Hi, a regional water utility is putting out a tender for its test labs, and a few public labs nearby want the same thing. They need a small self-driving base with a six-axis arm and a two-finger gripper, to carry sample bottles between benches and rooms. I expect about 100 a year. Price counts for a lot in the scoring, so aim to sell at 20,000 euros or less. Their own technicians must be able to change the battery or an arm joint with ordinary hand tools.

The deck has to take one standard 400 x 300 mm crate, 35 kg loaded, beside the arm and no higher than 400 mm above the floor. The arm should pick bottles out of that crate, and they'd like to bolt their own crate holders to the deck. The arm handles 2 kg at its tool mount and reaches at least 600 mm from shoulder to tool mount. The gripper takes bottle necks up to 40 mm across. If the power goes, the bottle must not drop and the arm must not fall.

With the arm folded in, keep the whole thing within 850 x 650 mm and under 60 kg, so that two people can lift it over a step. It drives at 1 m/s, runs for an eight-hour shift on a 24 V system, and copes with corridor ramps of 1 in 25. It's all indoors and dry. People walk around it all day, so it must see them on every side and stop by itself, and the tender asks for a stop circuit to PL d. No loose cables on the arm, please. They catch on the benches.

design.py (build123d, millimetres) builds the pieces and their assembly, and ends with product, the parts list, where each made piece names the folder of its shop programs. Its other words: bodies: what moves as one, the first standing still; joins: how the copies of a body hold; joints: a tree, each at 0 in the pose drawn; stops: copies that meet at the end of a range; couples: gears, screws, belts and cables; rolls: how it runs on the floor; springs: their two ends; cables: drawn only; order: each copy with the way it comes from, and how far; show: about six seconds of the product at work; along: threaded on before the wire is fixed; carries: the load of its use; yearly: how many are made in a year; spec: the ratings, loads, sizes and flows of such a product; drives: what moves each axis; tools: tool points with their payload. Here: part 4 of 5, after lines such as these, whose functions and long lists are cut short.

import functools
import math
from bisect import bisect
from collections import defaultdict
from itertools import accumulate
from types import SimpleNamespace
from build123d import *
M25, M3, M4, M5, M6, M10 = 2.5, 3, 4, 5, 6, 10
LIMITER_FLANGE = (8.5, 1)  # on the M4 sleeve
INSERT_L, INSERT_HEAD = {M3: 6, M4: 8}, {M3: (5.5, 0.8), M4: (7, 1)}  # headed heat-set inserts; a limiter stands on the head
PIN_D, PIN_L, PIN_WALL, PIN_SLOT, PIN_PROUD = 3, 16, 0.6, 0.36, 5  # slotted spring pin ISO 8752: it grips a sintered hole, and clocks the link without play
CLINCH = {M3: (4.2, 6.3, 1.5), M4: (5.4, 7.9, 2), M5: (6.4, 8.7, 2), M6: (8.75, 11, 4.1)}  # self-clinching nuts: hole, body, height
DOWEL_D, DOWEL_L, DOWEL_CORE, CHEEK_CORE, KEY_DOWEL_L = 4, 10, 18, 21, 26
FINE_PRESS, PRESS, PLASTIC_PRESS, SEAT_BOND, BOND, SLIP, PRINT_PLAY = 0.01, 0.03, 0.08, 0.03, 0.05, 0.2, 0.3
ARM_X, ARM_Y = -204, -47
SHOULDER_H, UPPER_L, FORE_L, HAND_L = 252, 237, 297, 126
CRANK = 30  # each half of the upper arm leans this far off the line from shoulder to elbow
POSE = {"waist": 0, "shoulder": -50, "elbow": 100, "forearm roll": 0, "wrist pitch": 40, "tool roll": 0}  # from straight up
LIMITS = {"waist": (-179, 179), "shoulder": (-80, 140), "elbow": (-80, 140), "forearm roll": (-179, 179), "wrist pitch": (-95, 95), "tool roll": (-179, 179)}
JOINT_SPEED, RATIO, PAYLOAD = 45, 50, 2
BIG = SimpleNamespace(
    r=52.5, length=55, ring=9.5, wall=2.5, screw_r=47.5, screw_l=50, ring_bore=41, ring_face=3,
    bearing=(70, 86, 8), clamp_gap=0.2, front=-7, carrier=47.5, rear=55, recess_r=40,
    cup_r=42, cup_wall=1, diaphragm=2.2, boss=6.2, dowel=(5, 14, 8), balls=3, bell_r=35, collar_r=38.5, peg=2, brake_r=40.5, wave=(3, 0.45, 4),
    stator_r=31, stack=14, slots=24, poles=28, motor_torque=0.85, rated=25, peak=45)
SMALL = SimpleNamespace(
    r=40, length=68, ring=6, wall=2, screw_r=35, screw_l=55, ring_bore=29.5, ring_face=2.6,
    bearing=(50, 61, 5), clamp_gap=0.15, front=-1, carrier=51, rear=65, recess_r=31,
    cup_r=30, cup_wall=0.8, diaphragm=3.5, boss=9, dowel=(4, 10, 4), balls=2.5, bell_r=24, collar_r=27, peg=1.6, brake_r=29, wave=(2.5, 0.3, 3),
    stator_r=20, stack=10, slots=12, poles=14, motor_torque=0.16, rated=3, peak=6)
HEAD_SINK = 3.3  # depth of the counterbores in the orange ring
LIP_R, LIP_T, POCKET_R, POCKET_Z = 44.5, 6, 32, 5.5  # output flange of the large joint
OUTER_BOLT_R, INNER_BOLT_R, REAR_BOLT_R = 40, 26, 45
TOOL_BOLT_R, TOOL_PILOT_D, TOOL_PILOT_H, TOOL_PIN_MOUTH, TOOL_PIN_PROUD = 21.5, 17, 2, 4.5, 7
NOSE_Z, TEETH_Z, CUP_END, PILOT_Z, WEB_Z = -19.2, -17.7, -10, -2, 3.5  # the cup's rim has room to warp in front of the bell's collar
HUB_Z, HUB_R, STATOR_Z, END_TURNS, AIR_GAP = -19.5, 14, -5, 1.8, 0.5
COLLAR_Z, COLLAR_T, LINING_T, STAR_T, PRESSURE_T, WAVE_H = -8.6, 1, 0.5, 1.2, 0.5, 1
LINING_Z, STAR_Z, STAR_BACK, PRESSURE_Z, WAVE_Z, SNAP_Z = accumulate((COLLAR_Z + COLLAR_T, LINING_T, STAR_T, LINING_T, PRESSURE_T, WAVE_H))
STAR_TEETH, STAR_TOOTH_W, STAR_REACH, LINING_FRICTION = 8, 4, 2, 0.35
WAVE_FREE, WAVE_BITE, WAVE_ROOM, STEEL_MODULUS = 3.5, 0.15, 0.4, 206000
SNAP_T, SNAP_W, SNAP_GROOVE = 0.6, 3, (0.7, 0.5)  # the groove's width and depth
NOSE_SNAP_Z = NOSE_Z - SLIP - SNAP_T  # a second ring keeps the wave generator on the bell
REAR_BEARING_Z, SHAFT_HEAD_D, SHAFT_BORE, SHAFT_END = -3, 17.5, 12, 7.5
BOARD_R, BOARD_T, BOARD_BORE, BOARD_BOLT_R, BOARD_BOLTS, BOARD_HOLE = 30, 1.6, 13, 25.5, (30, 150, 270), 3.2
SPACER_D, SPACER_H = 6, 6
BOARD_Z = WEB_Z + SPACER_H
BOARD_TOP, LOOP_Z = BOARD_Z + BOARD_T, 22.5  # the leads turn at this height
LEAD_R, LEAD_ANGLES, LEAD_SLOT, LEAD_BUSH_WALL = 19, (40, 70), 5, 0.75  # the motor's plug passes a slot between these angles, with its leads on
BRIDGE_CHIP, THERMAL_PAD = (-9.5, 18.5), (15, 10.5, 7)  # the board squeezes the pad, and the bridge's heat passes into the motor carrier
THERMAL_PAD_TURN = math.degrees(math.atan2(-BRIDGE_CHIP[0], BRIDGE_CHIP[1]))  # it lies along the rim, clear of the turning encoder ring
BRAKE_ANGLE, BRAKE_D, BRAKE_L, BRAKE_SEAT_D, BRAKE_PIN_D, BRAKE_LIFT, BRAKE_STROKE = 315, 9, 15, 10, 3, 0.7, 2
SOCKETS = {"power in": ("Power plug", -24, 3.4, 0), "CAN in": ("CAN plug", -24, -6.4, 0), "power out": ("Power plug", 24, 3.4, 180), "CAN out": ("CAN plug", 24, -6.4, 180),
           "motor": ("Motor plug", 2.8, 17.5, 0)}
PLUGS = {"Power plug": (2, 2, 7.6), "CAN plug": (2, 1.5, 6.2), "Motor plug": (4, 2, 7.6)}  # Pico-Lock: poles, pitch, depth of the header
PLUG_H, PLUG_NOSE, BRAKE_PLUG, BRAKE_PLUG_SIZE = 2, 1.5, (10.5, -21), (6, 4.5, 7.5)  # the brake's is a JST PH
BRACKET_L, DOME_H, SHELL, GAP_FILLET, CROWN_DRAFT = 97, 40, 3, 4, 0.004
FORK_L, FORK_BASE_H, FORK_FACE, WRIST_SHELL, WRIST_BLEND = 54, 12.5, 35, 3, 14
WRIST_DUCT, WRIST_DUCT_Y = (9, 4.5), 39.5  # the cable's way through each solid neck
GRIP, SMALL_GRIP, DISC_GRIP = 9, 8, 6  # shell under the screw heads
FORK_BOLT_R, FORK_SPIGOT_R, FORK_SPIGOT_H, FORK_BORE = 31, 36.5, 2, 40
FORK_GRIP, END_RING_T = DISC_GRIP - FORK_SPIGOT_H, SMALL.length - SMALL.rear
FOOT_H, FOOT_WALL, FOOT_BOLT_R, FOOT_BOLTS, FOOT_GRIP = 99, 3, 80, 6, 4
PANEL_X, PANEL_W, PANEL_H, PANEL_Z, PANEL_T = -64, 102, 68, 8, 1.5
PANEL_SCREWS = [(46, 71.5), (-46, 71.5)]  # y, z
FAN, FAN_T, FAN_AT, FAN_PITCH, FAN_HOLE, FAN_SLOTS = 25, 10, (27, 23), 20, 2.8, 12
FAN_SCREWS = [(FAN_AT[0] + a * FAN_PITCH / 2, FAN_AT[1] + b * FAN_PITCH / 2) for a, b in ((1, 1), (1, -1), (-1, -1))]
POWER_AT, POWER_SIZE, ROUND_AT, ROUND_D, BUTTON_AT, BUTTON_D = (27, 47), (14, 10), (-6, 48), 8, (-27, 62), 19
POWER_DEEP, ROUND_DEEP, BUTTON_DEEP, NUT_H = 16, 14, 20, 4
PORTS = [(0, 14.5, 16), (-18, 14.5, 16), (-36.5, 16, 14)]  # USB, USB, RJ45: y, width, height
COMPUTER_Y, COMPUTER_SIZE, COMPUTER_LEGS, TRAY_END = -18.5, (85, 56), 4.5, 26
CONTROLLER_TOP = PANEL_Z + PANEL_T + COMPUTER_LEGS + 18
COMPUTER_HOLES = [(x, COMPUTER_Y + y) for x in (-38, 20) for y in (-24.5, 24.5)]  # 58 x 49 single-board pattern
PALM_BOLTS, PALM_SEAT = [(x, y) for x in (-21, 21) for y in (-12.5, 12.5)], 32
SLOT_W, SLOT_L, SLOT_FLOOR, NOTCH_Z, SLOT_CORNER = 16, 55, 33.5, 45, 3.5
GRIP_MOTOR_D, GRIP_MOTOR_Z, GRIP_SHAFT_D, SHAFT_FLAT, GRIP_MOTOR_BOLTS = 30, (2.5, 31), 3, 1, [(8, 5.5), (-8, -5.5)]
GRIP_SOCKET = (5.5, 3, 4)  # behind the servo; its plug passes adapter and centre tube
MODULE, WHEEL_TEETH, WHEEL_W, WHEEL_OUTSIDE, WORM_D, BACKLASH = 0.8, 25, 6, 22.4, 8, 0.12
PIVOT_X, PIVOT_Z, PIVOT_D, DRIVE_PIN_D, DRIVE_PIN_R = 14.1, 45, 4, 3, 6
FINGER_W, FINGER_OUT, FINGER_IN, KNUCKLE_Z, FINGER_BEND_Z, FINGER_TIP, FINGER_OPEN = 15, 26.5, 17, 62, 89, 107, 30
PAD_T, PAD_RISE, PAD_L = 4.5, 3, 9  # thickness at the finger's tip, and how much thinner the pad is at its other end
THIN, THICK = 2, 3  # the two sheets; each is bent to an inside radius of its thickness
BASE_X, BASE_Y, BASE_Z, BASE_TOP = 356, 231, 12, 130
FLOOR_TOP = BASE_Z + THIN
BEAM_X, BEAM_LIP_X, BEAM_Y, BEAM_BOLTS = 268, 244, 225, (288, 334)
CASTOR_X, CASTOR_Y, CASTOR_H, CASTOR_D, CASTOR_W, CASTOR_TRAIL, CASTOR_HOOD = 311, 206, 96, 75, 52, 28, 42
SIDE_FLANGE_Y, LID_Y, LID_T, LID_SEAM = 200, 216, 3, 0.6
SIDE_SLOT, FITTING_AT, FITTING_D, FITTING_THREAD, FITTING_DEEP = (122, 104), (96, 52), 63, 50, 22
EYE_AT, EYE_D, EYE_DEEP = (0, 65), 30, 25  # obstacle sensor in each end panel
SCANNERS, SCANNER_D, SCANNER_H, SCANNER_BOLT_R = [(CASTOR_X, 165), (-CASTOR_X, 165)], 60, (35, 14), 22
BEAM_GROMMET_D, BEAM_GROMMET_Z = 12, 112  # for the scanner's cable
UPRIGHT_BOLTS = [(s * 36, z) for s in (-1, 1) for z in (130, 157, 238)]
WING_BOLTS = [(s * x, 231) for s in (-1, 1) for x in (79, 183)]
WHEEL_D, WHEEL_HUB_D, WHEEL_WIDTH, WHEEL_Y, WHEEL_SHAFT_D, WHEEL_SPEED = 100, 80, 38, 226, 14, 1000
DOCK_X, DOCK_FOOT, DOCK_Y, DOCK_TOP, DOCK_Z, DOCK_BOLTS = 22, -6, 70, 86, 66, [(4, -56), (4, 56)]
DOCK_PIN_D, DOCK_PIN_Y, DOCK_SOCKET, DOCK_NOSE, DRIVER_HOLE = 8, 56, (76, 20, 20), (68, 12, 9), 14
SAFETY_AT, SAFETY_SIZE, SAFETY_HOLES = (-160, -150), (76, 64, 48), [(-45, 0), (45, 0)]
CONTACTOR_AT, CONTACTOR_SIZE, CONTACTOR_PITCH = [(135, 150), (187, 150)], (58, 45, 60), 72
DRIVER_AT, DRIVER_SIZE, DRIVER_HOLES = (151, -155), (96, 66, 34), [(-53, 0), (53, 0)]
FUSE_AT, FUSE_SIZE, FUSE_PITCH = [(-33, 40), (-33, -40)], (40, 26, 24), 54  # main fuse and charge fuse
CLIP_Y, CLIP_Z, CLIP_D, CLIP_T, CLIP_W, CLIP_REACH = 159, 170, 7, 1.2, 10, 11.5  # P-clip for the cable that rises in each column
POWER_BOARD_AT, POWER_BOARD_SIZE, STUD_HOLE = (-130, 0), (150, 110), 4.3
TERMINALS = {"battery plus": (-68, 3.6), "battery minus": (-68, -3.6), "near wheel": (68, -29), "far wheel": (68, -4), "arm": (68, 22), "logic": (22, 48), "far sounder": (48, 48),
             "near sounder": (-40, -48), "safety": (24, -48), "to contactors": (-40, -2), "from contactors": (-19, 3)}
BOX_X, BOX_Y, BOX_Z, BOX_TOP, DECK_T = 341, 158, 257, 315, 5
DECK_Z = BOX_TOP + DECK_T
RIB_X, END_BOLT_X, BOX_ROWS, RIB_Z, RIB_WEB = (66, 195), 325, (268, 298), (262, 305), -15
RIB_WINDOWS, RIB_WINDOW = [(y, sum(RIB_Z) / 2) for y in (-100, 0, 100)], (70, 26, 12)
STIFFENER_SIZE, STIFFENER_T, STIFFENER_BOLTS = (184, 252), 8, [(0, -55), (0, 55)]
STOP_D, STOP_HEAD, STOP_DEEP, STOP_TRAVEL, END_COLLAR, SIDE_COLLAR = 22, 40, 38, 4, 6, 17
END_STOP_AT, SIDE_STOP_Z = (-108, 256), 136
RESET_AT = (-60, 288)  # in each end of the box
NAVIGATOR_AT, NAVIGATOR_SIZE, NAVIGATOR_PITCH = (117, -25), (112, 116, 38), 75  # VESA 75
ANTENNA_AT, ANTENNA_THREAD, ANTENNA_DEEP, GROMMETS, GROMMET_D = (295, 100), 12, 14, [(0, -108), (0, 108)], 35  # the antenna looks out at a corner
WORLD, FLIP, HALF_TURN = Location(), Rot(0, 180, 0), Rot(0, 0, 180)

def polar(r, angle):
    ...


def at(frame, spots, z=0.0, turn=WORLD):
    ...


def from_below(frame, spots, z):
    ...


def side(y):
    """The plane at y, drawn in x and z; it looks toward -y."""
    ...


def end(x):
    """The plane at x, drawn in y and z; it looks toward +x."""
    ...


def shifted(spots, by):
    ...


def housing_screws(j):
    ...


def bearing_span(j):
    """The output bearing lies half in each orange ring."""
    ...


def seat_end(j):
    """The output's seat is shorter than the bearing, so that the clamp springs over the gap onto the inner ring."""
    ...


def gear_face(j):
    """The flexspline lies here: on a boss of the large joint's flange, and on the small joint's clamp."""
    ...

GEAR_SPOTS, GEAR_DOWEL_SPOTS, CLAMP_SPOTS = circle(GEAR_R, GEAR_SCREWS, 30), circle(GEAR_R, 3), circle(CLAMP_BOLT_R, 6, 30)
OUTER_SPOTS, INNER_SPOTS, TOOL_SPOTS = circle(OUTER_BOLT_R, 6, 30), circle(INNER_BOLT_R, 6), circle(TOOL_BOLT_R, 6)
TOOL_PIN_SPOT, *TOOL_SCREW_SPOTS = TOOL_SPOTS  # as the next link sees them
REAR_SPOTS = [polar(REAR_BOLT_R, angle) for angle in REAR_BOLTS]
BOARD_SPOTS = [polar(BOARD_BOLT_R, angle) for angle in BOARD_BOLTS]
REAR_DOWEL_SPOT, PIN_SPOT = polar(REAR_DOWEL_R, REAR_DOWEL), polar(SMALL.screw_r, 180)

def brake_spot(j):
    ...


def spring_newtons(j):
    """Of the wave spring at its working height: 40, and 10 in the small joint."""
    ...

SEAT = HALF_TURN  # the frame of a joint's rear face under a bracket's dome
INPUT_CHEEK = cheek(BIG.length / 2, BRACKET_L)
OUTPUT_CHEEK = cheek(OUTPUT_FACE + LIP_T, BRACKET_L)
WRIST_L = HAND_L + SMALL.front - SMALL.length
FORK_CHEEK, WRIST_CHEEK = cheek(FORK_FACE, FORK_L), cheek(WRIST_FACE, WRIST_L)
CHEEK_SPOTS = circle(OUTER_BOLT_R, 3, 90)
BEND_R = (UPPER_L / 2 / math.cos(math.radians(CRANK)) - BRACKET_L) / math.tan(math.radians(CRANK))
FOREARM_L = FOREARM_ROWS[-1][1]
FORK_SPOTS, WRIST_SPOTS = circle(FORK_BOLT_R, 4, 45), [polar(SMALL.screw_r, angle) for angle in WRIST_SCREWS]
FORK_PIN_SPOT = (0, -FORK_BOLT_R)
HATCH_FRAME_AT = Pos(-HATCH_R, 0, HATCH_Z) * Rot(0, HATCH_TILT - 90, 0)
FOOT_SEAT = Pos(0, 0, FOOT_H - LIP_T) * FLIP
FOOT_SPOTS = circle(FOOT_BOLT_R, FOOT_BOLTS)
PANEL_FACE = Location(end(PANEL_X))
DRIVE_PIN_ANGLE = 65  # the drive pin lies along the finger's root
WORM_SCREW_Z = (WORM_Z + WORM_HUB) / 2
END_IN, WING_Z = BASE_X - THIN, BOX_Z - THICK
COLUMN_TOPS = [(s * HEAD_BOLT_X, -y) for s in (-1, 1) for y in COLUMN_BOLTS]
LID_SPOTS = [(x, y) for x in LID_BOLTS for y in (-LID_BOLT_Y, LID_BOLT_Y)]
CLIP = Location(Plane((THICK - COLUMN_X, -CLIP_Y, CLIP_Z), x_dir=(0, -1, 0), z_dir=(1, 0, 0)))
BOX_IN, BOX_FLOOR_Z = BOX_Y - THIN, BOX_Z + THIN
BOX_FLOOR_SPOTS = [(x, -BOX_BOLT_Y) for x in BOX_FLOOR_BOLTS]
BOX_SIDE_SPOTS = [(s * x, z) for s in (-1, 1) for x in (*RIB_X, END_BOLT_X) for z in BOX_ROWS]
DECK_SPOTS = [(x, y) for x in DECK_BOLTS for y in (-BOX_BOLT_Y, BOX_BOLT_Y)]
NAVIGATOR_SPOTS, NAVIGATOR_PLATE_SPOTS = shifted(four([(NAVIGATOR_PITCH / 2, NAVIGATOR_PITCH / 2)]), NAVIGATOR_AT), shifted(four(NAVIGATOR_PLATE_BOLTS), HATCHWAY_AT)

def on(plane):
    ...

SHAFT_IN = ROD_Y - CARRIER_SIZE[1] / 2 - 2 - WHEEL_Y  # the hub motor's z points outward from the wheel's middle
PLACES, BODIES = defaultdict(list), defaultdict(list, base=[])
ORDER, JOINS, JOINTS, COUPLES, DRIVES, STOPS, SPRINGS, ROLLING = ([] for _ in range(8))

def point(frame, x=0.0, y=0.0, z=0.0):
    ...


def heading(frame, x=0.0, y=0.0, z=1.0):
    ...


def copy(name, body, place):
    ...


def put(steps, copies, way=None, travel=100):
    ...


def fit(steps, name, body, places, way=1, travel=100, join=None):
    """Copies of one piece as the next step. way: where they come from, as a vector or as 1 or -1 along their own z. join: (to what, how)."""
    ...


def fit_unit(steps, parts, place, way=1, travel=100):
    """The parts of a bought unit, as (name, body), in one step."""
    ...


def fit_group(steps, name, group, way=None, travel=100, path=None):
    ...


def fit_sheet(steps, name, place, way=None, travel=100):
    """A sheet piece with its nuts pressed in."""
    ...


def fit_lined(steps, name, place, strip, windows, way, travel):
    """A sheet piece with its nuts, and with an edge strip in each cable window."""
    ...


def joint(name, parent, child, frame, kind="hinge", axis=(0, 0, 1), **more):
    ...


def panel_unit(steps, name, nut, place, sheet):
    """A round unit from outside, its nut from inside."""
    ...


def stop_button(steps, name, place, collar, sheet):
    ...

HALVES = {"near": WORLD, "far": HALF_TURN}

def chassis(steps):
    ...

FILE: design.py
def top_box(steps):
    box, deck, tray = [], [], Pos(0, 0, BOX_FLOOR_Z)
    fit_sheet(box, "Box side", WORLD)
    for place in (half * Pos(x, 0, 0) for half in HALVES.values() for x in RIB_X):
        fit_lined(box, "Box rib", place, "Rib edge strip", at(on(end(RIB_WEB)), RIB_WINDOWS), [0, 1, 0], 60)
    sheet = fit_sheet(box, "Box floor", WORLD, [0, 1, 0], 330)
    fit_sheet(box, "Box side", HALF_TURN, [0, 1, 0], 80)
    for hand, half in HALVES.items():
        wall = []
        fit_sheet(wall, "Box end", half)
        stop_button(wall, "End stop body", half * Location(end(BOX_X + THIN)) * Pos(*END_STOP_AT), END_COLLAR, THIN)
        panel_unit(wall, "Reset button", "Power button nut", half * Location(end(BOX_X + THIN)) * Pos(*RESET_AT), THIN)
        fit_group(box, f"{hand} box end", wall, heading(half, 1, 0, 0), 60)
    for half in HALVES.values():
        fit(box, "Button screw M4x8, nylon patch", "base", at(half * Location(side(-BOX_Y)), BOX_SIDE_SPOTS))
        fit_sheet(box, "Wing", half, [0, 0, -1])
        fit(box, "Button screw M4x10, nylon patch", "base", from_below(half, BOX_FLOOR_SPOTS, WING_Z))
    panel_unit(box, "Antenna", "Antenna nut", tray * Pos(*ANTENNA_AT) * FLIP, THIN)
    fit(box, "Grommet", "base", from_below(tray, GROMMETS, 0), join=(sheet, "snap"))
    fit_group(steps, "top box", box, [0, 0, 1])
    for hand, half in HALVES.items():
        upright, flank = [], half * Location(side(-BASE_Y))
        fit(steps, "Countersunk screw M4x10, nylon patch", "base", at(half, COLUMN_TOPS, BOX_Z))
        fit(upright, "Upright", "base", half)
        stop_button(upright, "Side stop body", flank * Pos(0, SIDE_STOP_Z), SIDE_COLLAR, THICK)
        fit_group(steps, f"{hand} upright", upright, heading(flank), 80)
        fit(steps, "Button screw M5x10, nylon patch", "base", at(flank, UPRIGHT_BOLTS + WING_BOLTS))
    fit_sheet(deck, "Deck", WORLD)
    fit(deck, "Stiffener", "base", Pos(ARM_X, ARM_Y, BOX_TOP - STIFFENER_T), -1)
    fit(deck, "Countersunk screw M4x10, nylon patch", "base", at(ARM, STIFFENER_BOLTS))
    fit_group(steps, "deck", deck, [0, 0, 1])
    fit(steps, "Countersunk screw M4x10, nylon patch", "base", at(WORLD, DECK_SPOTS, DECK_Z))

def service_parts(steps):
    """Navigator and lids go in last, through the gap between base and top box, and come out the same way."""
    underside, out, tray = Pos(0, 0, BOX_Z), BASE_X + 30, []
    fit(tray, "Navigator plate", "base", underside)
    fit(tray, "Navigator", "base", underside * Pos(*NAVIGATOR_AT, THIN))
    fit(tray, "Button screw M4x8, nylon patch", "base", from_below(underside, NAVIGATOR_SPOTS, 0))
    fit_group(steps, "navigator", tray, path=[[0, 0, -75], [out, 0, 0]])
    fit(steps, "Button screw M4x8, nylon patch", "base", from_below(underside, NAVIGATOR_PLATE_SPOTS, 0))
    over = CASTOR_H + THICK + sum(SCANNER_H) + 2 - BASE_TOP
    for name, half in zip(("Lid", "Mirrored lid"), HALVES.values()):
        steps.append({"put": [copy(name, "base", half)], "path": [[0, 0, over], point(half, out)]})
        fit(steps, "Countersunk screw M3x10, nylon patch", "base", at(half, LID_SPOTS, BASE_TOP + LID_T))


# ---------------------------------------------------------------- Arm: frames, with z along each link
POWER_BOARD = Pos(*POWER_BOARD_AT, FLOOR_TOP + SPACER_H)
ARM, OVER = Pos(ARM_X, ARM_Y, DECK_Z), Rot(180, 0, 0)
SHOULDER = ARM * Pos(0, 0, SHOULDER_H) * Rot(0, POSE["shoulder"], 0)
ELBOW = SHOULDER * Pos(0, 0, UPPER_L) * Rot(0, POSE["elbow"], 0)
WRIST = ELBOW * Pos(0, 0, FORE_L) * Rot(0, POSE["wrist pitch"], 0)
HAND = WRIST * Pos(0, 0, HAND_L)
WAIST_BRACKET = ARM * Pos(0, 0, SHOULDER_H - BRACKET_L)
BEND = SHOULDER * Rot(0, -CRANK, 0) * Pos(0, 0, BRACKET_L)
LOWER_BRACKET, UPPER_BRACKET = BEND * OVER, SHOULDER * Pos(0, 0, UPPER_L) * Rot(0, CRANK, 0) * Pos(0, 0, -BRACKET_L)
ELBOW_BRACKET = ELBOW * Pos(0, 0, BRACKET_L) * OVER
FORK = ELBOW * Pos(0, 0, FORE_L - FORK_L)
FOREARM = FORK * Pos(0, 0, -FOREARM_L)
WRIST_BRACKET = WRIST * Pos(0, 0, WRIST_L) * OVER
GRIP_OPEN, SLEEVED_GRIP = FINGER_OPEN * WHEEL_TEETH, GRIP + LIMITER_FLANGE[1]
LINKS = ["base", "shoulder link", "upper arm", "elbow link", "forearm", "wrist link", "hand"]
# Each module: its size, the face that its rear is screwed to, and the face that its output is screwed to
MODULES = {
    "waist": (BIG, WAIST_BRACKET * SEAT, ARM * FOOT_SEAT),
    "shoulder": (BIG, WAIST_BRACKET * INPUT_CHEEK, LOWER_BRACKET * OUTPUT_CHEEK),
    "elbow": (BIG, UPPER_BRACKET * INPUT_CHEEK, ELBOW_BRACKET * OUTPUT_CHEEK),
    "forearm roll": (BIG, ELBOW_BRACKET * SEAT, FOREARM * Pos(0, 0, LIP_T)),
    "wrist pitch": (SMALL, FORK * FORK_CHEEK, WRIST_BRACKET * WRIST_CHEEK),
    "tool roll": (SMALL, WRIST_BRACKET * SEAT, HAND)}


def fit_module(steps, name, way):
    """Builds one joint aside, from the output back, and sets it on what is there. The round flexspline meets the circular spline first, in plain sight;
    the motor goes in last, its rotor turning slowly, so that the wave generator opens the cup evenly."""
    j, rear_face, output_face = MODULES[name]
    parent, child = LINKS[list(MODULES).index(name):][:2]
    case, out = (child, parent) if name == "waist" else (parent, child)  # the waist's module stands on its output
    shell, front, size = rear_face * Pos(0, 0, -j.length), output_face * FLIP * Pos(0, 0, -j.front), f" {2 * j.r:.0f}"
    core, (near, far), spin = shell * Pos(0, 0, j.carrier), bearing_span(j), name + " rotor"
    module, motor, rotor, pressure, board = [], [], [], [], []

    bell = fit(rotor, "Rotor bell" + size, spin, core)
    shaft = fit(rotor, "Rotor shaft", spin, core, join=(bell, "glue"))
    magnets = fit(rotor, "Magnet rotor" + size, spin, core, join=(bell, "glue"))
    lining = fit(rotor, "Brake lining" + size, spin, core * Pos(0, 0, LINING_Z), join=(bell, "glue"))
    star = fit(rotor, "Brake star" + size, name + " brake star", core)
    ring = fit(pressure, "Pressure ring" + size, spin, core)
    fit(pressure, "Brake lining" + size, spin, core * Pos(0, 0, STAR_BACK), -1, join=(ring, "glue"))
    fit_group(rotor, name + " pressure ring", pressure, heading(core))
    fit(rotor, "Wave spring" + size, spin, core)
    fit(rotor, "Snap ring" + size, spin, core * Pos(0, 0, SNAP_Z), join=(bell, "snap"))
    _, wave = fit_unit(rotor, [("Wave generator" + size, spin), ("Wave bearing" + size, spin)], core, -1)
    fit(rotor, "Snap ring" + size, spin, core * Pos(0, 0, NOSE_SNAP_Z), -1, join=(bell, "snap"))

    carrier = fit(motor, "Motor carrier" + size, case, shell)
    fit(motor, "Lead bush", case, core, join=(carrier, "snap"))
    stator, _ = fit_unit(motor, [("Stator" + size, case), ("Windings" + size, case)], core, -1)
    JOINS.append([stator, carrier, "glue"])
    for z in (REAR_BEARING_Z, HUB_Z):
        outer, inner = fit_unit(motor, [("Rotor bearing outer", case), ("Rotor bearing inner", spin)], core * Pos(0, 0, z), -1)
        JOINS.extend([[outer, carrier, "glue"], [inner, shaft, "press"]])
        if z == REAR_BEARING_Z:
            fit(motor, "Bearing spacer", spin, core, -1)
    fit_group(motor, spin, rotor, heading(core, z=-1))
    fit(motor, "Motor encoder ring", spin, core, join=(shaft, "glue"))

    flange = fit(module, "Output flange" if j is BIG else "Tool disc", out, front)
    if j is BIG:
        fit(module, "Dowel 4x10", out, front * Pos(OUTER_BOLT_R, 0, j.front - DOWEL_L / 2), -1, join=(flange, "press"))
    else:
        fit(module, "Spring pin", out, output_face * Pos(*TOOL_PIN_SPOT, TOOL_PIN_PROUD), join=(flange, "press"))
    fit(module, "Dowel {}x{}".format(*j.dowel[:2]), out, at(front, GEAR_DOWEL_SPOTS, (gear_face(j) if j is BIG else seat_end(j)) - j.dowel[2]), join=(flange, "press"))
    retainer = fit(module, "Retaining ring" + size, case, shell)
    race, _ = fit_unit(module, [(f"Output bearing{size} outer", case), (f"Output bearing{size} inner", out)], shell * Pos(0, 0, near))
    JOINS.append([race, retainer, "press"])
    fit(module, "Bearing ring" + size, case, shell, join=(race, "press"))
    fit(module, "Bearing clamp" + size, out, front * Pos(0, 0, far))
    if j is BIG:
        fit(module, "Button screw M3x8, nylon patch", out, at(front, CLAMP_SPOTS, gear_face(j)))
    flexspline = fit(module, "Flexspline" + size, out, front * Pos(0, 0, gear_face(j)))
    fit(module, "Cap screw M3x16" if j is BIG else "Countersunk screw M3x20", out, from_below(front, GEAR_SPOTS, POCKET_Z if j is BIG else j.front))
    fit(module, "Centre tube" + size, out, front, join=(flange, "press"))
    for piece in ["Joint housing 105"] if j is BIG else ["Gear housing 80", "Motor housing 80"]:
        fit(module, piece, case, shell)
    fit(module, "Circular spline" + size, case, core)
    fit_group(module, name + " motor", motor, heading(core))
    fit(module, f"Cap screw M3x{j.screw_l}, nylon patch", case, from_below(shell, housing_screws(j), HEAD_SINK))
    fit(module, "Brake", case, core * Pos(*brake_spot(j)))
    if j is BIG:
        fit(module, "Dowel 4x26", case, rear_face * Pos(*REAR_DOWEL_SPOT, DOWEL_L / 2 - KEY_DOWEL_L), join=(carrier, "press"))
    fit(module, "Thermal pad", case, core * Pos(*BRIDGE_CHIP, WEB_Z) * Rot(0, 0, THERMAL_PAD_TURN), join=(carrier, "glue"))
    fit(module, "Board spacer", case, at(core, BOARD_SPOTS, WEB_Z))
    pcb = fit(board, "Drive board", case, core * Pos(0, 0, BOARD_Z))
    sensor, _ = put(board, [copy("Angle sensor", case, core), copy("Angle sensor hub", out, front * Pos(0, 0, j.carrier))], heading(core))
    JOINS.append([sensor, pcb, "solder"])
    for kind, x, y, angle in [*SOCKETS.values(), ("Brake plug", *BRAKE_PLUG, 0)]:
        fit(board, kind, case, core * Pos(x, y, BOARD_TOP) * Rot(0, 0, angle), travel=20, join=(pcb, "solder"))
    fit_group(module, name + " board", board, heading(core))
    fit(module, "Cap screw M3x12, nylon patch", case, at(core, BOARD_SPOTS, BOARD_TOP))
    if j is SMALL:
        fit(module, "Spring pin", case, rear_face * Pos(*PIN_SPOT, PIN_PROUD), join=(carrier, "press"))
        fit(module, "End ring", case, shell * Pos(0, 0, j.rear))
    fit_group(steps, name + " module", module, heading(shell, z=way), 130)

    axis = {"waist": (0, 0, 1), "forearm roll": (0, 0, -1), "tool roll": (0, 0, -1)}.get(name, (0, 0, heading(shell)[1]))
    joint(name, parent, child, shell * Pos(0, 0, j.ring), axis=axis, range=[limit - POSE[name] for limit in LIMITS[name]])
    joint(spin, case, spin, core, axis=axis)
    joint(name + " brake star", spin, name + " brake star", core * Pos(0, 0, STAR_Z), axis=axis, holds_by=[lining, star])
    COUPLES.append({"follows": spin, "drive": name, "ratio": RATIO if name == "waist" else -RATIO, "between": [wave, flexspline], "unit": True})
    DRIVES.append({"joint": name, "by": [stator, magnets], "rated": j.rated, "peak": j.peak, "speed": JOINT_SPEED, "brake": True})


def fit_shell(steps, name, body, place, *seats):
    """A plastic piece with its steel sleeves pressed in; seats: (sleeve, the metal face that it stands on, spots)."""
    shell = fit(steps, name, body, place)
    for limiter, face, spots in seats:
        fit(steps, "Limiter " + limiter, body, at(place * face, spots), join=(shell, "press"))
    return shell


def foot(steps):
    group, tray, face = [], [], ARM * PANEL_FACE
    panel = fit(tray, "Connector panel", "base", ARM)
    fit(tray, "Standoff M2.5x6", "base", at(ARM, COMPUTER_HOLES, PANEL_Z), -1, 25, join=(panel, "press"))
    ports = at(ARM, [(PANEL_X, y) for y, _, _ in PORTS], PANEL_Z + PANEL_T + COMPUTER_LEGS + 1.5)
    computer, *sockets = put(tray, [copy(name, "base", place) for name, place in zip(("Arm controller", "USB socket", "USB socket", "Network socket"), (ARM, *ports))], [1, 0, 0], 120)
    JOINS.extend([socket, computer, "solder"] for socket in sockets)
    fit(tray, "Cap screw M2.5x6, nylon patch", "base", at(ARM, COMPUTER_HOLES, PANEL_Z + PANEL_T + COMPUTER_LEGS + 1.5))
    fit(tray, "Fan", "base", face * Pos(*FAN_AT, PANEL_T) * FLIP, -1, 120)
    fit(tray, "Button screw M2.5x16", "base", from_below(face, FAN_SCREWS, 0))
    fit(tray, "Lock nut M2.5", "base", at(face, FAN_SCREWS, PANEL_T + FAN_T), travel=120)
    fit(tray, "Power socket", "base", face * Pos(*POWER_AT) * FLIP, join=(panel, "snap"))
    panel_unit(tray, "Round socket", "Round socket nut", face * Pos(*ROUND_AT) * FLIP, PANEL_T)
    panel_unit(tray, "Power button", "Power button nut", face * Pos(*BUTTON_AT) * FLIP, PANEL_T)
    fit_shell(group, "Foot", "base", ARM, ("M4", FOOT_SEAT, OUTER_SPOTS))
    fit_module(group, "waist", 1)
    fit(group, "Cap screw M4x16, nylon patch", "base", at(ARM * FOOT_SEAT, OUTER_SPOTS, SLEEVED_GRIP))
    fit_group(group, "controller", tray, [-1, 0, 0], 140)
    fit(group, "Tapping screw", "base", from_below(face, PANEL_SCREWS, 0))
    fit_group(steps, "foot", group, [0, 0, 1])
    fit(steps, "Button screw M6x16, nylon patch", "base", at(ARM, FOOT_SPOTS, FOOT_GRIP))


def rear_screws(steps, body, face):
    fit(steps, "Cap screw M4x16, nylon patch", body, at(face, REAR_SPOTS, SLEEVED_GRIP))


def fit_on_flange(steps, body, group, face):
    fit_group(steps, body, group, heading(face), 130)
    fit(steps, "Cap screw M4x16, nylon patch", body, at(face, CHEEK_SPOTS, SLEEVED_GRIP))


def fit_bracket(steps, name, body, place, way=None):
    group, on_cheek = [] if way else steps, (INPUT_CHEEK, REAR_SPOTS) if name == "Input bracket" else (OUTPUT_CHEEK, CHEEK_SPOTS)
    shell = fit_shell(group, name, body, place, ("M4", SEAT, REAR_SPOTS), ("M4", *on_cheek))
    if way:
        fit_group(steps, f"{shell.lower()} with sleeves", group, heading(place, z=way))


def arm(steps):
    shoulder, upper, elbow, fore, wrist = LINKS[1:6]
    fit_bracket(steps, "Input bracket", shoulder, WAIST_BRACKET, 1)
    rear_screws(steps, shoulder, WAIST_BRACKET * SEAT)
    fit_module(steps, "shoulder", -1)
    rear_screws(steps, shoulder, WAIST_BRACKET * INPUT_CHEEK)

    group = []
    tube = fit(group, "Upper arm bend", upper, BEND)
    for name, place in (("Output bracket", LOWER_BRACKET), ("Input bracket", UPPER_BRACKET)):
        fit(group, "Insert M4", upper, at(place * SEAT, REAR_SPOTS), join=(tube, "press"))
        fit_bracket(group, name, upper, place, 1)
        rear_screws(group, upper, place * SEAT)
    fit_on_flange(steps, upper, group, LOWER_BRACKET * OUTPUT_CHEEK)
    fit_module(steps, "elbow", -1)
    rear_screws(steps, upper, UPPER_BRACKET * INPUT_CHEEK)

    group = []
    fit_bracket(group, "Output bracket", elbow, ELBOW_BRACKET)
    fit_module(group, "forearm roll", -1)
    rear_screws(group, elbow, ELBOW_BRACKET * SEAT)
    fit_on_flange(steps, elbow, group, ELBOW_BRACKET * OUTPUT_CHEEK)

    group, spigot = [], Pos(0, 0, LIP_T + BIG.front - POCKET_Z)
    shell = fit_shell(group, "Forearm", fore, FOREARM, ("M4", spigot, INNER_SPOTS))
    fit(group, "Insert M3", fore, at(FORK, FORK_SPOTS, -FORK_SPIGOT_H), join=(shell, "press"))
    fit(group, "Spring pin", fore, FORK * Pos(*FORK_PIN_SPOT, PIN_PROUD), join=(shell, "press"))
    fit_group(steps, fore, group, heading(FOREARM))
    fit(steps, "Cap screw M4x16, nylon patch", fore, at(FOREARM * spigot, INNER_SPOTS, SLEEVED_GRIP), travel=120)
    fit(steps, "Hatch", fore, FOREARM, heading(FOREARM * HATCH_FRAME_AT), 40, join=(shell, "snap"))

    group, carrier_face = [], Pos(0, 0, -END_RING_T)
    fit_shell(group, "Wrist fork", fore, FORK, ("M3x6", Pos(0, 0, -FORK_SPIGOT_H), FORK_SPOTS), ("M3x11", FORK_CHEEK * carrier_face, housing_screws(SMALL)))
    fit_group(steps, "fork with sleeves", group, heading(FORK))
    fit(steps, "Cap screw M3x12, nylon patch", fore, at(FORK, FORK_SPOTS, FORK_GRIP))
    fit_module(steps, "wrist pitch", -1)
    fit(steps, "Cap screw M3x16, nylon patch", fore, at(FORK * FORK_CHEEK, housing_screws(SMALL), SMALL_GRIP))

    group = []
    fit_shell(group, "Wrist bracket", wrist, WRIST_BRACKET, ("M3x6", WRIST_CHEEK, TOOL_SCREW_SPOTS), ("M3x11", SEAT * carrier_face, WRIST_SPOTS))
    fit_module(group, "tool roll", -1)
    fit(group, "Cap screw M3x16, nylon patch", wrist, at(WRIST_BRACKET * SEAT, WRIST_SPOTS, SMALL_GRIP))
    fit_group(steps, wrist, group, heading(WRIST_BRACKET * WRIST_CHEEK))
    fit(steps, "Cap screw M3x12, nylon patch", wrist, at(WRIST_BRACKET * WRIST_CHEEK, TOOL_SCREW_SPOTS, DISC_GRIP))


def gripper(steps):
    """One worm between two wheels swings both fingers. The servo closes them with its peak torque, 34 N on each pad, and its brake then holds the worm without power:
    54 N of friction against the 20 N of the payload. To change the gripper, its lead is drawn out of the centre tube by its slack and unplugged."""
    palm, drive, across = [], [], Location(Plane.XZ)
    motor, shaft = fit_unit(drive, [("Gripper motor", "hand"), ("Gripper shaft", "worm")], HAND)
    worm = fit(drive, "Worm", "worm", HAND)
    fit(drive, "Set screw M2.5x3, nylon patch", "worm", HAND * across * Pos(0, WORM_SCREW_Z, SHAFT_FLAT + 3))
    fit_unit(drive, [("Thrust bearing ring", "worm"), ("Thrust bearing seat", "hand")], HAND)
    body = fit(palm, "Gripper body", "hand", HAND)
    fit_group(palm, "worm drive", drive, heading(HAND, z=-1))
    fit(palm, "Cap screw M2.5x6, nylon patch", "hand", at(HAND, GRIP_MOTOR_BOLTS, SLOT_FLOOR))
    joint("grip", "hand", "worm", HAND * Pos(0, 0, PIVOT_Z), axis=(0, 0, -1), range=[0, GRIP_OPEN])
    for name, half in zip(("lower finger", "upper finger"), HALVES.values()):
        group, root = [], HAND * half
        pivot = root * across * Pos(PIVOT_X, PIVOT_Z)
        finger = fit(group, "Finger", name, root)
        fit(group, "Finger pad", name, root * Pos(PAD_T + 0.1, 0, FINGER_TIP - PAD_L / 2 - 0.5) * Rot(0, -90, 0), join=(finger, "glue"))
        wheel = fit(group, "Worm wheel", name, pivot * half, heading(root, z=-1))
        pin = fit(group, "Dowel 3x14", name, pivot * Pos(*polar(DRIVE_PIN_R, DRIVE_PIN_ANGLE), -7), join=(wheel, "press"))
        JOINS.append([pin, finger, "glue"])
        fit_group(palm, name, group, path=[[v * 1.9 for v in heading(root, 1, 0, 0)], [v * 40 for v in heading(root)]])
        fit(palm, "Dowel 4x32", "hand", pivot * Pos(0, 0, -16), join=(body, "press"))
        joint(name, "hand", name, pivot, axis=(0, 0, -1), range=[0, FINGER_OPEN])
        COUPLES.append({"follows": name, "drive": "grip", "ratio": 1 / WHEEL_TEETH, "between": [wheel, worm]})
    DRIVES.append({"joint": "grip", "by": [motor, shaft], "rated": 0.2, "peak": 0.4, "speed": 600, "brake": True})
    fit(steps, "Gripper adapter", "hand", HAND)
    fit(steps, "Cap screw M3x12, nylon patch", "hand", at(HAND, TOOL_SCREW_SPOTS, DISC_GRIP))
    fit_group(steps, "gripper", palm, heading(HAND))
    fit(steps, "Cap screw M3x16, nylon patch", "hand", at(HAND, PALM_BOLTS, PALM_SEAT))


for stage in (chassis, top_box, service_parts, foot, arm, gripper):
    stage(ORDER)


# ================================================================ Cables
# The battery gives 25.6 V (20 to 29), 40 A at most, through its protection board, the 30 A main fuse and the main switch to the power board; every rail is at that voltage.
# The charge socket's red core reaches the battery's charge pole through a 15 A fuse; its black core returns to the minus pole. Both are 4 mm2.
#   Logic rail, fuse 5 A: navigator, sounders, arm controller with its 5 V fan and power button, safety controller with both scanners and both obstacle sensors.
#   Emergency stop, 0.3 A: one cable runs from the safety controller through the four stop buttons and back, with both their channels and the two reset buttons.
#   The controller tells the navigator, which ramps all drives down, and 0.5 s later drops two contactors in series; then all nine brakes set.
#   It checks their mirror contacts, and starts again only on a reset.
#   Protective stop: each scanner and obstacle sensor has a cable of its own to the safety controller, with supply, field choice and field output. A broken field
#   opens the safe stop inputs of the two wheel drivers, which brake at once and set their brakes, and the navigator halts the arm. The contactors stay in and
#   all boards keep their power; 2 s after the field is clear the stop ends by itself. The controller chooses the fields by the wheels' speeds, which the drivers
#   repeat to it: 1.6 m ahead at 1 m/s, 0.1 m at 0.1 m/s. At that speed the navigator may ask, over the network cable that brings it the scans, for a docking
#   field that leaves out the bench.
#   Behind the contactors a resistor with its own 2 A fuse charges the drives' capacitors until a relay bridges it. The safety controller reads their voltage,
#   and drops the contactors if it is not up within 0.3 s.
#   Wheel rail, fuse 15 A: two servo drivers on the navigator's CAN; one cable to each hub motor carries its phases, its encoder and its brake.
#   Arm rail, fuse 10 A: through the arm controller, which limits it to 6 A, to the bus. That is two single cores of 0.5 mm2 and a twisted CAN pair,
#   which run from board to board through the centre tubes with their plugs on, and twist there. The last board feeds the gripper's servo.
#   Each drive board has the bridge for its motor (three leads, 5 A peak), the switch for its brake (two leads), the rotor's encoder chip and the output's angle sensor.
# Cables are drawn on their shortest way; each is 50 mm longer, for turning and for service, and those of the base lack their plugs
CABLES = []
CORD, RED, PHASES = "black rubber", "#b02018 plastic", ("#d8c020 plastic", "#208040 plastic", "#2050b0 plastic")
BUS = ((1.4, RED, "power", 1), (1.4, CORD, "power", -1), (1.6, "#d9d4c0 plastic", "CAN", 0))  # each strand: diameter, finish, its socket, its place in the plug
STRAND_PITCH = 1.7


def way_points(body, frame, *points):
    return [(body, (frame * Pos(*p)).position) for p in points]


def cable(d, finish, *stretches):
    """Straight runs between corners, each corner rounded to five diameters, or as widely as its two runs allow."""
    bodies, corners = zip(*(corner for stretch in stretches for corner in stretch))
    runs = [b - a for a, b in zip(corners, corners[1:])]
    turns = [0, *(math.tan(math.radians(a.get_angle(b) / 2)) for a, b in zip(runs, runs[1:])), 0]
    through = [(bodies[0], corners[0], runs[0])]
    for k in range(1, len(runs)):
        radius = min(5 * d, *(runs[i].length / max(turns[i] + turns[i + 1], 0.01) for i in (k - 1, k)))
        through += [(bodies[k], corners[k] + run.normalized() * (way * radius * turns[k]), run) for way, run in ((-1, runs[k - 1]), (1, runs[k]))]
    through.append((bodies[-1], corners[-1], runs[-1]))
    through = [p for p, after in zip(through, [*through[1:], None]) if not after or (after[1] - p[1]).length > 0.3]
    CABLES.append({"d": d, "finish": finish, "through": [[body, [round(v, 2) for v in p], [round(v, 4) for v in run.normalized()]] for body, p, run in through]})


def behind(name, *points):
    """Points behind a module's board, on the link that carries its housing."""
    j, rear_face, _ = MODULES[name]
    return way_points(LINKS[max(list(MODULES).index(name), 1)], rear_face * Pos(0, 0, j.carrier - j.length), *points)


def mouth(socket, pole):
    """Where a lead leaves its plug; pole: in half pitches from the middle."""
    kind, x, y, angle = SOCKETS[socket]
    _, pitch, depth = PLUGS[kind]
    return point(Pos(x, y, BOARD_TOP) * Rot(0, 0, angle), depth / 2 + PLUG_NOSE, pole * pitch / 2, PLUG_H / 2)


def bus_strand(d, finish, kind, pole, aside):
    """One strand of the bus, leg by leg from the foot to the gripper."""
    shoulder, upper, elbow, fore, wrist, hand = LINKS[1:]
    neck, duct = 43.5, WRIST_DUCT_Y

    def leg(name, socket, to_tube):
        x, y, z = mouth(f"{kind} {socket}", pole)
        s = math.copysign(1, x)
        onward = [(s * 9.5, y / 2, LOOP_Z), (0, -aside, LOOP_Z), (0, -aside, 0)] if to_tube else [(s * (7 + aside), y, LOOP_Z), (s * (7 + aside), -18, LOOP_Z)]
        return behind(name, (x, y, z), (s * 15.5, y, z), *onward)[::1 if socket == "out" else -1]

    def link(body, frame, *points):
        return way_points(body, frame, *((aside, y, z) for y, z in points))

    for stretches in (
            (link("base", ARM, (0, CONTROLLER_TOP), (0, FOOT_H)), leg("waist", "in", True)),
            (leg("waist", "out", False), link(shoulder, WAIST_BRACKET, (neck - 2, 24), (neck, 60)), leg("shoulder", "in", False)),
            (leg("shoulder", "out", True), link(upper, LOWER_BRACKET, (neck, BRACKET_L), (neck, 28), (0, 5)), way_points(upper, BEND, (aside, 0, BEND_R * math.tan(math.radians(CRANK)))),
             link(upper, UPPER_BRACKET, (0, 5), (neck, 28), (neck, 60)), leg("elbow", "in", False)),
            (leg("elbow", "out", True), link(elbow, ELBOW_BRACKET, (neck, BRACKET_L), (neck - 2, 24)), leg("forearm roll", "in", False)),
            (leg("forearm roll", "out", True), link(fore, FORK, (0, -40), (0, -12), (12, 4.5), (32, 4.5), (duct, 12), (duct, 24)), leg("wrist pitch", "in", False)),
            (leg("wrist pitch", "out", True), link(wrist, WRIST_BRACKET, (duct + 1.5, WRIST_L), (duct, 15), (32, 7.5), (25, 5.5)), leg("tool roll", "in", False)),
            (leg("tool roll", "out", True), link(hand, HAND, (0, -20), (0, GRIP_MOTOR_Z[0] - GRIP_SOCKET[2])))):
        cable(d, finish, *stretches)


def arm_cables():
    for k, strand in enumerate(BUS):
        bus_strand(*strand, STRAND_PITCH * (k - 1))
    for name, (j, _, _) in MODULES.items():
        for k, finish in enumerate(PHASES):
            lead, (x, y, z) = polar(LEAD_R - 0.2, LEAD_ANGLES[0] + 4 * k - 1.5), mouth("motor", 2 * k - 1)
            cable(1.2, finish, behind(name, (*lead, STATOR_Z + END_TURNS), (*lead, LOOP_Z), (x + 12, y, LOOP_Z), (x + 12, y, z), (x, y, z)))
        for shift, finish in ((-1, RED), (1, CORD)):
            coil, pin = shifted([brake_spot(j), BRAKE_PLUG], (shift, 0))
            cable(1, finish, behind(name, (*coil, WEB_Z + BRAKE_L), (*coil, LOOP_Z), (*pin, LOOP_Z), (*pin, BOARD_TOP + BRAKE_PLUG_SIZE[2])))
    inside = PANEL_X + PANEL_T
    for (y, z), deep in ((ROUND_AT, ROUND_DEEP), (BUTTON_AT, BUTTON_DEEP)):
        cable(2.5, CORD, way_points("base", ARM, (PANEL_X + deep, y, z), (-25, y, z), (-25, y, CONTROLLER_TOP)))
    cable(3, CORD, way_points("base", ARM, (PANEL_X + POWER_DEEP, *POWER_AT), (-28, *POWER_AT), (-22, 3, POWER_AT[1]), (-22, 3, CONTROLLER_TOP)))
    for z, finish in ((20, RED), (23, CORD)):
        cable(1.2, finish, way_points("base", ARM, (inside + FAN_T, FAN_AT[0] - 12, z), (-20, FAN_AT[0] - 12, z), (-20, COMPUTER_Y + 26, z)))


def fixed(*points, half=WORLD):
    return way_points("base", half, *points)


def terminal(name, high):
    return way_points("base", POWER_BOARD, (*TERMINALS[name], BOARD_T), (*TERMINALS[name], high - FLOOR_TOP - SPACER_H))


def base_cables():
    battery_end, fitting_y, plugs = DOCK_X - DOCK_SOCKET[2], BASE_Y - FITTING_DEEP, NAVIGATOR_AT[1] + NAVIGATOR_SIZE[1] / 2
    clip, fuse_top = point(CLIP, z=CLIP_D / 2 + CLIP_T)[:2], FLOOR_TOP + FUSE_SIZE[2]
    riser = lambda top, half: fixed((*clip, 112), (*clip, 205), (-6, GROMMETS[0][1], 228), (-6, GROMMETS[0][1], top), half=half)
    to_socket = lambda aside: [(40, aside - 120, 104), (FITTING_AT[0] + aside, aside - 160, 104), (FITTING_AT[0] + aside, -180, 64), (FITTING_AT[0] + aside, -fitting_y, 64)]
    for (x, y), onward in zip(FUSE_AT, ([(-88, 130, 104), (-88, 150, 60), (-88, fitting_y, 60)], to_socket(0))):
        cable(4.5, RED, fixed((battery_end, 0.75 * y, DOCK_Z), (x, 0.75 * y, DOCK_Z), (x, 0.75 * y, fuse_top)))
        cable(4.5, RED, fixed((x, 1.25 * y, fuse_top), (x, 1.25 * y, 104), *onward))
    cable(4.5, CORD, fixed((battery_end, 0, DOCK_Z + 5), (-14, 0, DOCK_Z + 5), (-14, 0, 102), (-14, -59, 102), *to_socket(7)))  # the charge socket's return
    cable(4.5, RED, terminal("battery plus", 104), fixed((-104, 130, 104), (-104, 165, 66), (-104, fitting_y, 66)))
    cable(4.5, CORD, terminal("battery minus", DOCK_Z), fixed((-40, 0, DOCK_Z), (battery_end, 0, DOCK_Z)))
    driver_end, driver_y = DRIVER_AT[0] - DRIVER_SIZE[0] / 2, DRIVER_AT[1]
    cable(5, CORD, terminal("near wheel", 64), fixed((-25, -70, 64), (-25, -130, 50), (60, -130, 36), (driver_end, -130, 36)))
    cable(5, CORD, terminal("far wheel", 68), fixed((-150, 140, 68), (-150, 140, FLOOR_TOP + DRIVER_SIZE[2])))
    for hand, half in HALVES.items():
        cable(5, CORD, way_points(f"{hand} carrier", half, (0, -WHEEL_Y - SHAFT_IN, WHEEL_D / 2), (0, -139, WHEEL_D / 2)),
              fixed((75, -139, 70), (115, driver_y, 70), (115, driver_y, FLOOR_TOP + DRIVER_SIZE[2]), half=half))
    cable(3, CORD, terminal("near sounder", 72), fixed((-160, -109, 72), (-FITTING_AT[0], -109, 72), (-FITTING_AT[0], -160, 52), (-FITTING_AT[0], -fitting_y, 52)))
    cable(3, CORD, terminal("far sounder", 42), fixed((-40, 86, 42), (25, 86, 42), (25, 125, 42), (FITTING_AT[0], 125, 52), (FITTING_AT[0], fitting_y, 52)))
    cable(7, CORD, terminal("arm", 112), riser(286, WORLD), fixed((-100, -100, 286), (-150, -18, 284), (ARM_X + 4, -18, 284), (ARM_X + 4, -18, 348), (ARM_X + 4, ARM_Y + COMPUTER_Y + 26, 348)))
    cable(7, CORD, terminal("logic", 112), fixed((45, 125, 112)), riser(286, HALF_TURN), fixed((130, 108, 286), (130, plugs, 286)))
    cable(4.5, CORD, fixed((-150, -140, FLOOR_TOP + SAFETY_SIZE[2]), (-150, -140, 98), (-110, -60, 118), (20, 110, 118), (20, 158, 118), (20, 158, 205), (2, 100, 232), (2, 100, 279), (112, 94, 279), (112, plugs, 279)))
    cable(2.5, CORD, fixed((165, plugs, 290), (165, ANTENNA_AT[1], 290), (*ANTENNA_AT, 290), (*ANTENNA_AT, BOX_FLOOR_Z + ANTENNA_DEEP)))
    cable(5, CORD, fixed((96, plugs, 282), (96, 85, 282), (5, 85, 282), (-26, -10, 282), (ARM_X - 4, -10, 282), (ARM_X - 4, -24, 345), (ARM_X - 4, ARM_Y + COMPUTER_Y + 26, 345)))

def stop_cables():
    top, coils, eye = FLOOR_TOP + SAFETY_SIZE[2], FLOOR_TOP + CONTACTOR_SIZE[2], BASE_X - EYE_DEEP
    output = lambda x, y, high: fixed((x, y, top), (x, y, high))
    (first, row), (second, _) = CONTACTOR_AT
    flank, button, (end_x, end_y, end_z) = SAFETY_AT[1] + SAFETY_SIZE[1] / 2, STOP_DEEP - BASE_Y, (BOX_X + THIN - STOP_DEEP, *END_STOP_AT)
    cable(4, CORD, terminal("safety", 104), output(-130, -126, 104)[::-1])
    cable(4.5, RED, terminal("to contactors", 74), fixed((-70, 86, 74), (45, 86, 74), (45, 122, 74), (85, row - 15, 94), (first, row - 15, 94), (first, row - 15, coils)))
    cable(4.5, RED, fixed((first, row + 15, coils), (first, row + 15, 94), (second, row + 15, 94), (second, row + 15, coils)))
    cable(4.5, RED, terminal("from contactors", 58), fixed((-65, 80, 58), (5, 80, 58), (5, 113, 58), (90, 113, 68), (118, 113, 94), (150, 113, 94), (second, row - 15, 94), (second, row - 15, coils)))
    cable(4, CORD, output(-150, -126, 126), fixed((first - 10, row, 126), (first - 10, row, coils)))
    cable(3, CORD, fixed((first + 10, row, coils), (first + 10, row, 90), (second - 10, row, 90), (second - 10, row, coils)))
    cable(4, CORD, fixed((-eye, *EYE_AT), (-280, *EYE_AT), (-180, -70, 54), (-180, flank, 54)))
    cable(4, CORD, fixed((eye, *EYE_AT), (eye - 18, *EYE_AT), (eye - 18, -87, 70), (-70, -87, 74), (-135, -87, 52), (-135, flank, 52)))
    for half, start in zip(HALVES.values(), ((-135, -140), (-170, -126))):
        cable(4.5, CORD, output(*start, 120), fixed((-5, -130, 120), (-5, -180, SIDE_STOP_Z), (-5, button, SIDE_STOP_Z), half=half))
        cable(4.5, CORD, fixed((5, button, SIDE_STOP_Z), (5, -165, SIDE_STOP_Z), (5, -165, 205), (5, -112, 232), (5, -112, 278), (250, -112, 278), (280, -112, 265), (end_x, -112, 265), half=half))
        cable(3, CORD, fixed((BOX_X + THIN - BUTTON_DEEP, *RESET_AT), (298, *RESET_AT), (298, -88, RESET_AT[1]), (315, end_y, RESET_AT[1]), (315, end_y, end_z + STOP_D / 2), half=half))
    for (x, y), onward in zip(SCANNERS, ([(200, -40, 108), (-60, -60, 108), (-185, -128, 108)], [(-215, -30, 108), (-192, -140, 108)])):
        s, high = math.copysign(1, x), BEAM_GROMMET_Z
        cable(5.5, CORD, fixed((x, y - SCANNER_D / 2, high), (x, 0, high), (s * (BEAM_LIP_X - 12), 0, high), *onward, (*onward[-1][:2], top)))
    for start, onward in (((-140, -172), [(-100, -135, 96), (170, -135, 96)]), ((-160, -128), [(-165, 150, 99)])):
        cable(4, CORD, output(*start, onward[0][2]), fixed(*onward, (*onward[-1][:2], FLOOR_TOP + DRIVER_SIZE[2])))
    across = [(end_x, -104, 265), (280, -104, 265), (250, -88, 280), (-30, -88, 290)]
    cable(4.5, CORD, fixed(*across, (-30, 88, 290), *((-x, -y, z) for x, y, z in across[2::-1])))


arm_cables()
base_cables()
stop_cables()

# ================================================================ Bill of materials
BLACK, ORANGE, BRIGHT = "#2b2b2b plastic", "#e8751a plastic", "zinc steel"
DARK_PAINT, GREY_PAINT, ORANGE_PAINT = "#484a4a paint", "#666666 paint", "#e8751a paint"
ALLOY, SHEET_ALLOY, SHEET_STEEL, POLYAMIDE = "aluminium 6061-T6", "aluminium 5052-H32", "steel DC01", "PA6-GF30"
POLYESTER = "PBT-GF30"  # for the gear's housings, since it takes up next to no water
MADE = [
    ("PA12", BLACK, ["Upper arm bend", "Forearm", "Hatch", "Wrist fork", "Wrist bracket", "Finger"]),
    (POLYESTER, ORANGE, ["Retaining ring 105", "Retaining ring 80", "Bearing ring 105", "Bearing ring 80"]),
    (POLYAMIDE, BLACK, ["Foot", "Input bracket", "Output bracket"]),
    (POLYESTER, BLACK, ["Joint housing 105", "Gear housing 80", "Motor housing 80"]),
    ("acetal (POM)", BLACK, ["End ring", "Spring seat"]),
    (ALLOY, "#2b2b2b paint", ["Motor carrier 105", "Motor carrier 80", "Output flange", "Tool disc"]),
    (ALLOY, "#7c7c80 paint", ["Gripper adapter", "Gripper body"]),
    (ALLOY, "aluminium", ["Bearing spacer", "Centre tube 105", "Centre tube 80", "Wheel carrier", "Stiffener"]),
    ("stainless steel 304", "stainless steel", ["Bearing clamp 105", "Bearing clamp 80", "Brake star 105", "Brake star 80", "Pressure ring 105", "Pressure ring 80"]),
    ("free-cutting steel 11SMnPb30", "zinc steel", ["Rotor bell 105", "Rotor bell 80", "Rotor shaft"]),
    (SHEET_ALLOY, "aluminium", ["Connector panel"]),
    ("hardened shaft steel", "ground steel", ["Guide rod"]),
    ("rubber NBR", "black rubber", ["Finger pad"]),
    ("spring steel", "steel", ["Wheel spring"]),
    ("FR4", "green", ["Drive board", "Power board"]),
    (SHEET_STEEL, DARK_PAINT, ["Floor pan", "Chassis rail", "Castor beam", "Column", "Spring bridge", "Corner angle", "Vented side panel", "Plain side panel",
                               "Dark end panel", "Upright", "Wing", "Box rib", "Battery dock"]),
    (SHEET_STEEL, ORANGE_PAINT, ["Orange end panel", "Box end", "Box side"]),
    (SHEET_ALLOY, GREY_PAINT, ["Lid", "Mirrored lid", "Deck", "Box floor", "Navigator plate"])]
PITCH = {M25: 0.45, M3: 0.5, M4: 0.7, M5: 0.8, M6: 1, M10: 1.5}


def threads(male, d, z0, z1, spots=((0, 0),)):
    return [{"male": male, "d": d, "pitch": PITCH.get(d, 1 if d < 20 else 1.5), "from": [x, y, z0], "to": [x, y, z1]} for x, y in spots]


def bought(name, finish, material, grams, threads=None):
    return {"bought": name, "finish": finish, "material": material, "grams": grams, **({"threads": threads} if threads else {})}


def joint_parts(j, grams):
    size, motor = f" {2 * j.r:.0f}", f"frameless outer-rotor BLDC motor {2 * j.stator_r} x {j.stack}, 24 V, {j.motor_torque} N m"
    gear = f"dry-running polymer strain wave reducer set{size}, {RATIO}:1, with brass threads; wave generator with polymer races and stainless balls, no lubricant"
    bearing = "sealed slim crossed roller bearing {} x {} x {}".format(*j.bearing)
    (width, thick, waves), bore = j.wave, 2 * (j.bell_r + WAVE_ROOM)
    spring = f"wave spring {bore:g} x {bore + 2 * width:g} x {thick}, {waves} waves, free height {WAVE_FREE}, {spring_newtons(j):.0f} N at {WAVE_H}"
    lining = f"organic friction lining {2 * (j.bell_r + SLIP):g} x {2 * j.collar_r:g} x {LINING_T}, dry friction {LINING_FRICTION} on steel"
    parts = {"Stator" + size: (motor, "steel", "steel"), "Windings" + size: (motor, "copper", "copper"), "Magnet rotor" + size: (motor, "nickel", "steel"),
             "Circular spline" + size: (gear, "#d9d4c0 plastic", "acetal (POM)"), "Wave generator" + size: (gear, "#e6d98a plastic", "acetal (POM)"),
             "Wave bearing" + size: (gear, "white plastic", "acetal (POM)"), "Flexspline" + size: (gear, "#e6d98a plastic", "PA6"),
             f"Output bearing{size} outer": (bearing, "steel", "steel"), f"Output bearing{size} inner": (bearing, "steel", "steel"),
             "Wave spring" + size: (spring, "steel", "spring steel"), "Snap ring" + size: (f"light snap ring for a {2 * j.bell_r} shaft, {SNAP_T} thick", "blackened steel", "spring steel"),
             "Brake lining" + size: (lining, "#5a4632 plastic", "phenolic laminate")}
    parts = {name: bought(*part, weight) for (name, part), weight in zip(parts.items(), grams)}
    parts["Flexspline" + size]["threads"] = threads(False, M3, 0, j.boss, GEAR_SPOTS)
    parts["Snap ring" + size]["flexible"] = parts["Wave spring" + size]["flexible"] = True
    return parts


def panel_parts(name, nut, title, finish, grams, d, deep):
    return {name: bought(title, finish, "PA6", grams, threads(True, d, 0, -deep)), nut: bought(f"panel nut M{d}", "black plastic", "PA6", d // 4, threads(False, d, 0, -NUT_H))}


STANDARD = {"Cap screw": "ISO4762", "Button screw": "ISO7380", "Countersunk screw": "ISO10642", "Set screw": "ISO4026", "Dowel": "ISO2338",
            "Lock nut": "ISO10511", "Clinch nut": "CLINCH", "Standoff": "STANDOFF"}
DARK_SCREWS = ("Countersunk screw M3x10", "Countersunk screw M4", "Button screw M2.5", "Cap screw M4")
CASTOR, HUB_MOTOR = "twin-wheel stem castor 75 mm, M10, 60 kg", "hub motor wheel 100 mm with encoder, 24 V 100 W, 2 N m, with spring-applied brake 2 N m, 5 W"
GRIP_MOTOR, THRUST_BEARING = "flat geared servo 30 mm with driver, CAN, multi-turn encoder and spring-applied brake, 24 V 5 W, 0.2 N m, 0.4 N m peak, holds 0.25 N m without power, 100 rpm", "thrust ball bearing F3-8M, 3 x 8 x 3.5"
ANGLE_SENSOR = "hollow-shaft absolute angle sensor 20 x 4, conductive plastic track with two wipers, 10 k, 360 degrees"
CONTROLLER, BATTERY = "single-board robot controller with CAN and a 6 A bus switch, 24 V 8 W", "LiFePO4 drawer battery 25.6 V 20 Ah, 40 A, with protection board and thermistor"
STOP, SCANNER = "emergency stop button 22 mm, 2 NC, 24 V 3 A, twist to release", "360 degree laser scanner with switched fields, field output and network, 24 V 2 W"
BOUGHT = {
    **{name: {"bought": name.split(",")[0].replace(kind, standard), "finish": "blackened steel" if name.startswith(DARK_SCREWS) else BRIGHT}
       for kind, standard in STANDARD.items() for name in PLACES if name.startswith(kind)},
    **{name: {"bought": "BEARING 6802"} for name in ("Rotor bearing outer", "Rotor bearing inner")},
    **{f"Insert M{d}": bought(f"headed brass heat-set insert M{d} x {INSERT_L[d]}, head {INSERT_HEAD[d][0]}", "brass", "brass", grams, threads(False, d, 0, -INSERT_L[d])) for d, grams in ((M3, 0.35), (M4, 0.65))},
    "Spring pin": bought("slotted spring pin ISO 8752 3 x 16, heavy duty, 6.32 kN", "oiled spring steel", "spring steel", 0.53) | {"flexible": True},
    "Tapping screw": {"bought": "TAPPING 2.9x9.5", "finish": "blackened steel"},
    "Clinch nut M6": bought("self-clinching steel nut M6 for an 8.75 hole", BRIGHT, "steel", 2.4, threads(False, M6, -0.9, CLINCH[M6][2])),
    **joint_parts(BIG, (140, 85, 38, 44, 7, 14, 23, 54, 46, 2.5, 3.1, 0.6)), **joint_parts(SMALL, (35, 23, 20, 35, 4, 8, 20, 17, 15, 1, 2.2, 0.4)),
    "Motor encoder ring": bought("magnetic encoder ring 26 mm on its hub", "#3a3a3a plastic", "steel", 7),
    "Angle sensor": bought(ANGLE_SENSOR, "black plastic", "PBT-GF30", 1.1),
    "Angle sensor hub": bought(ANGLE_SENSOR, "white plastic", "PBT-GF30", 0.3),
    **{name: bought(f"Pico-Lock header with plug, {poles} poles at {pitch}, {6.5 if pitch == 2 else 3.5} A", "black plastic", "PA6", 0.1 * poles) for name, (poles, pitch, _) in PLUGS.items()},
    "Brake plug": bought("JST PH header with plug, 2 poles, 2 A", "white plastic", "PA6", 0.25),
    "Limiter M4": bought("knurled steel compression limiter 4.5 x 6.5 x 9 with an 8.5 x 1 flange", "blackened steel", "steel", 1.6),
    **{f"Limiter M3x{length}": bought(f"knurled steel compression limiter 3.4 x 4.8 x {length}", "blackened steel", "steel", grams) for length, grams in ((6, 0.4), (11, 0.8))},
    "Brake": bought(f"spring-applied pin brake solenoid, 24 V 1 W, stroke {BRAKE_STROKE}, holds 1.5 N m", "zinc steel", "steel", 9, threads(True, M6, WEB_Z, PILOT_Z + 0.5)),
    "Lead bush": bought("oval snap bush for a 15 x 5 slot, opening 13.3 x 3.5", "black plastic", "PA6", 0.3),
    "Thermal pad": bought("self-adhesive thermal pad 15 x 10.5 x 7, 6 W/mK", "#7f93a8 plastic", "silicone", 2.9),
    "Board spacer": bought("spacer sleeve 3.2 x 6 x 6", "white plastic", "PA6", 0.2),
    "Arm controller": bought(CONTROLLER, "#2f6b3c plastic", "FR4", 96),
    "USB socket": bought(CONTROLLER, "nickel", "steel", 5),
    "Network socket": bought(CONTROLLER, "nickel", "steel", 4),
    "Fan": bought("axial fan 25 x 25 x 10, 5 V 0.6 W, 4 m3/h", "black plastic", "PBT-GF30", 7),
    "Power socket": bought("panel socket, 6 poles at 4.2 pitch, 9 A", "white plastic", "PA6", 4),
    **panel_parts("Round socket", "Round socket nut", "M8 sensor socket, 4 poles", "nickel", 6, ROUND_D, ROUND_DEEP),
    **panel_parts("Power button", "Power button nut", "push button 19 mm, 24 V 2 A", "stainless steel", 18, BUTTON_D, BUTTON_DEEP),
    **panel_parts("Reset button", "Power button nut", "push button 19 mm, 24 V 2 A", "stainless steel", 18, BUTTON_D, BUTTON_DEEP),
    **panel_parts("Obstacle sensor", "Obstacle sensor nut", "time-of-flight obstacle and step sensor M30, 100 x 60 degrees, with switched fields and field output, 24 V 1 W", "#151515 plastic", 30, EYE_D, EYE_DEEP),
    **panel_parts("Antenna", "Antenna nut", "WLAN puck antenna", "black plastic", 25, ANTENNA_THREAD, ANTENNA_DEEP),
    **panel_parts("Speaker", "Fitting nut", "panel sounder 24 V 1 W", "#3a3a3a plastic", 45, FITTING_THREAD, FITTING_DEEP),
    **panel_parts("Charge socket", "Fitting nut", "charge socket with flap, 30 V 15 A", "#3a3a3a plastic", 55, FITTING_THREAD, FITTING_DEEP),
    **panel_parts("Main switch", "Fitting nut", "battery main switch, 48 V 50 A", "#3a3a3a plastic", 80, FITTING_THREAD, FITTING_DEEP),
    **panel_parts("End stop body", "Stop nut", STOP, "#2b2b2b plastic", 35, STOP_D, STOP_DEEP),
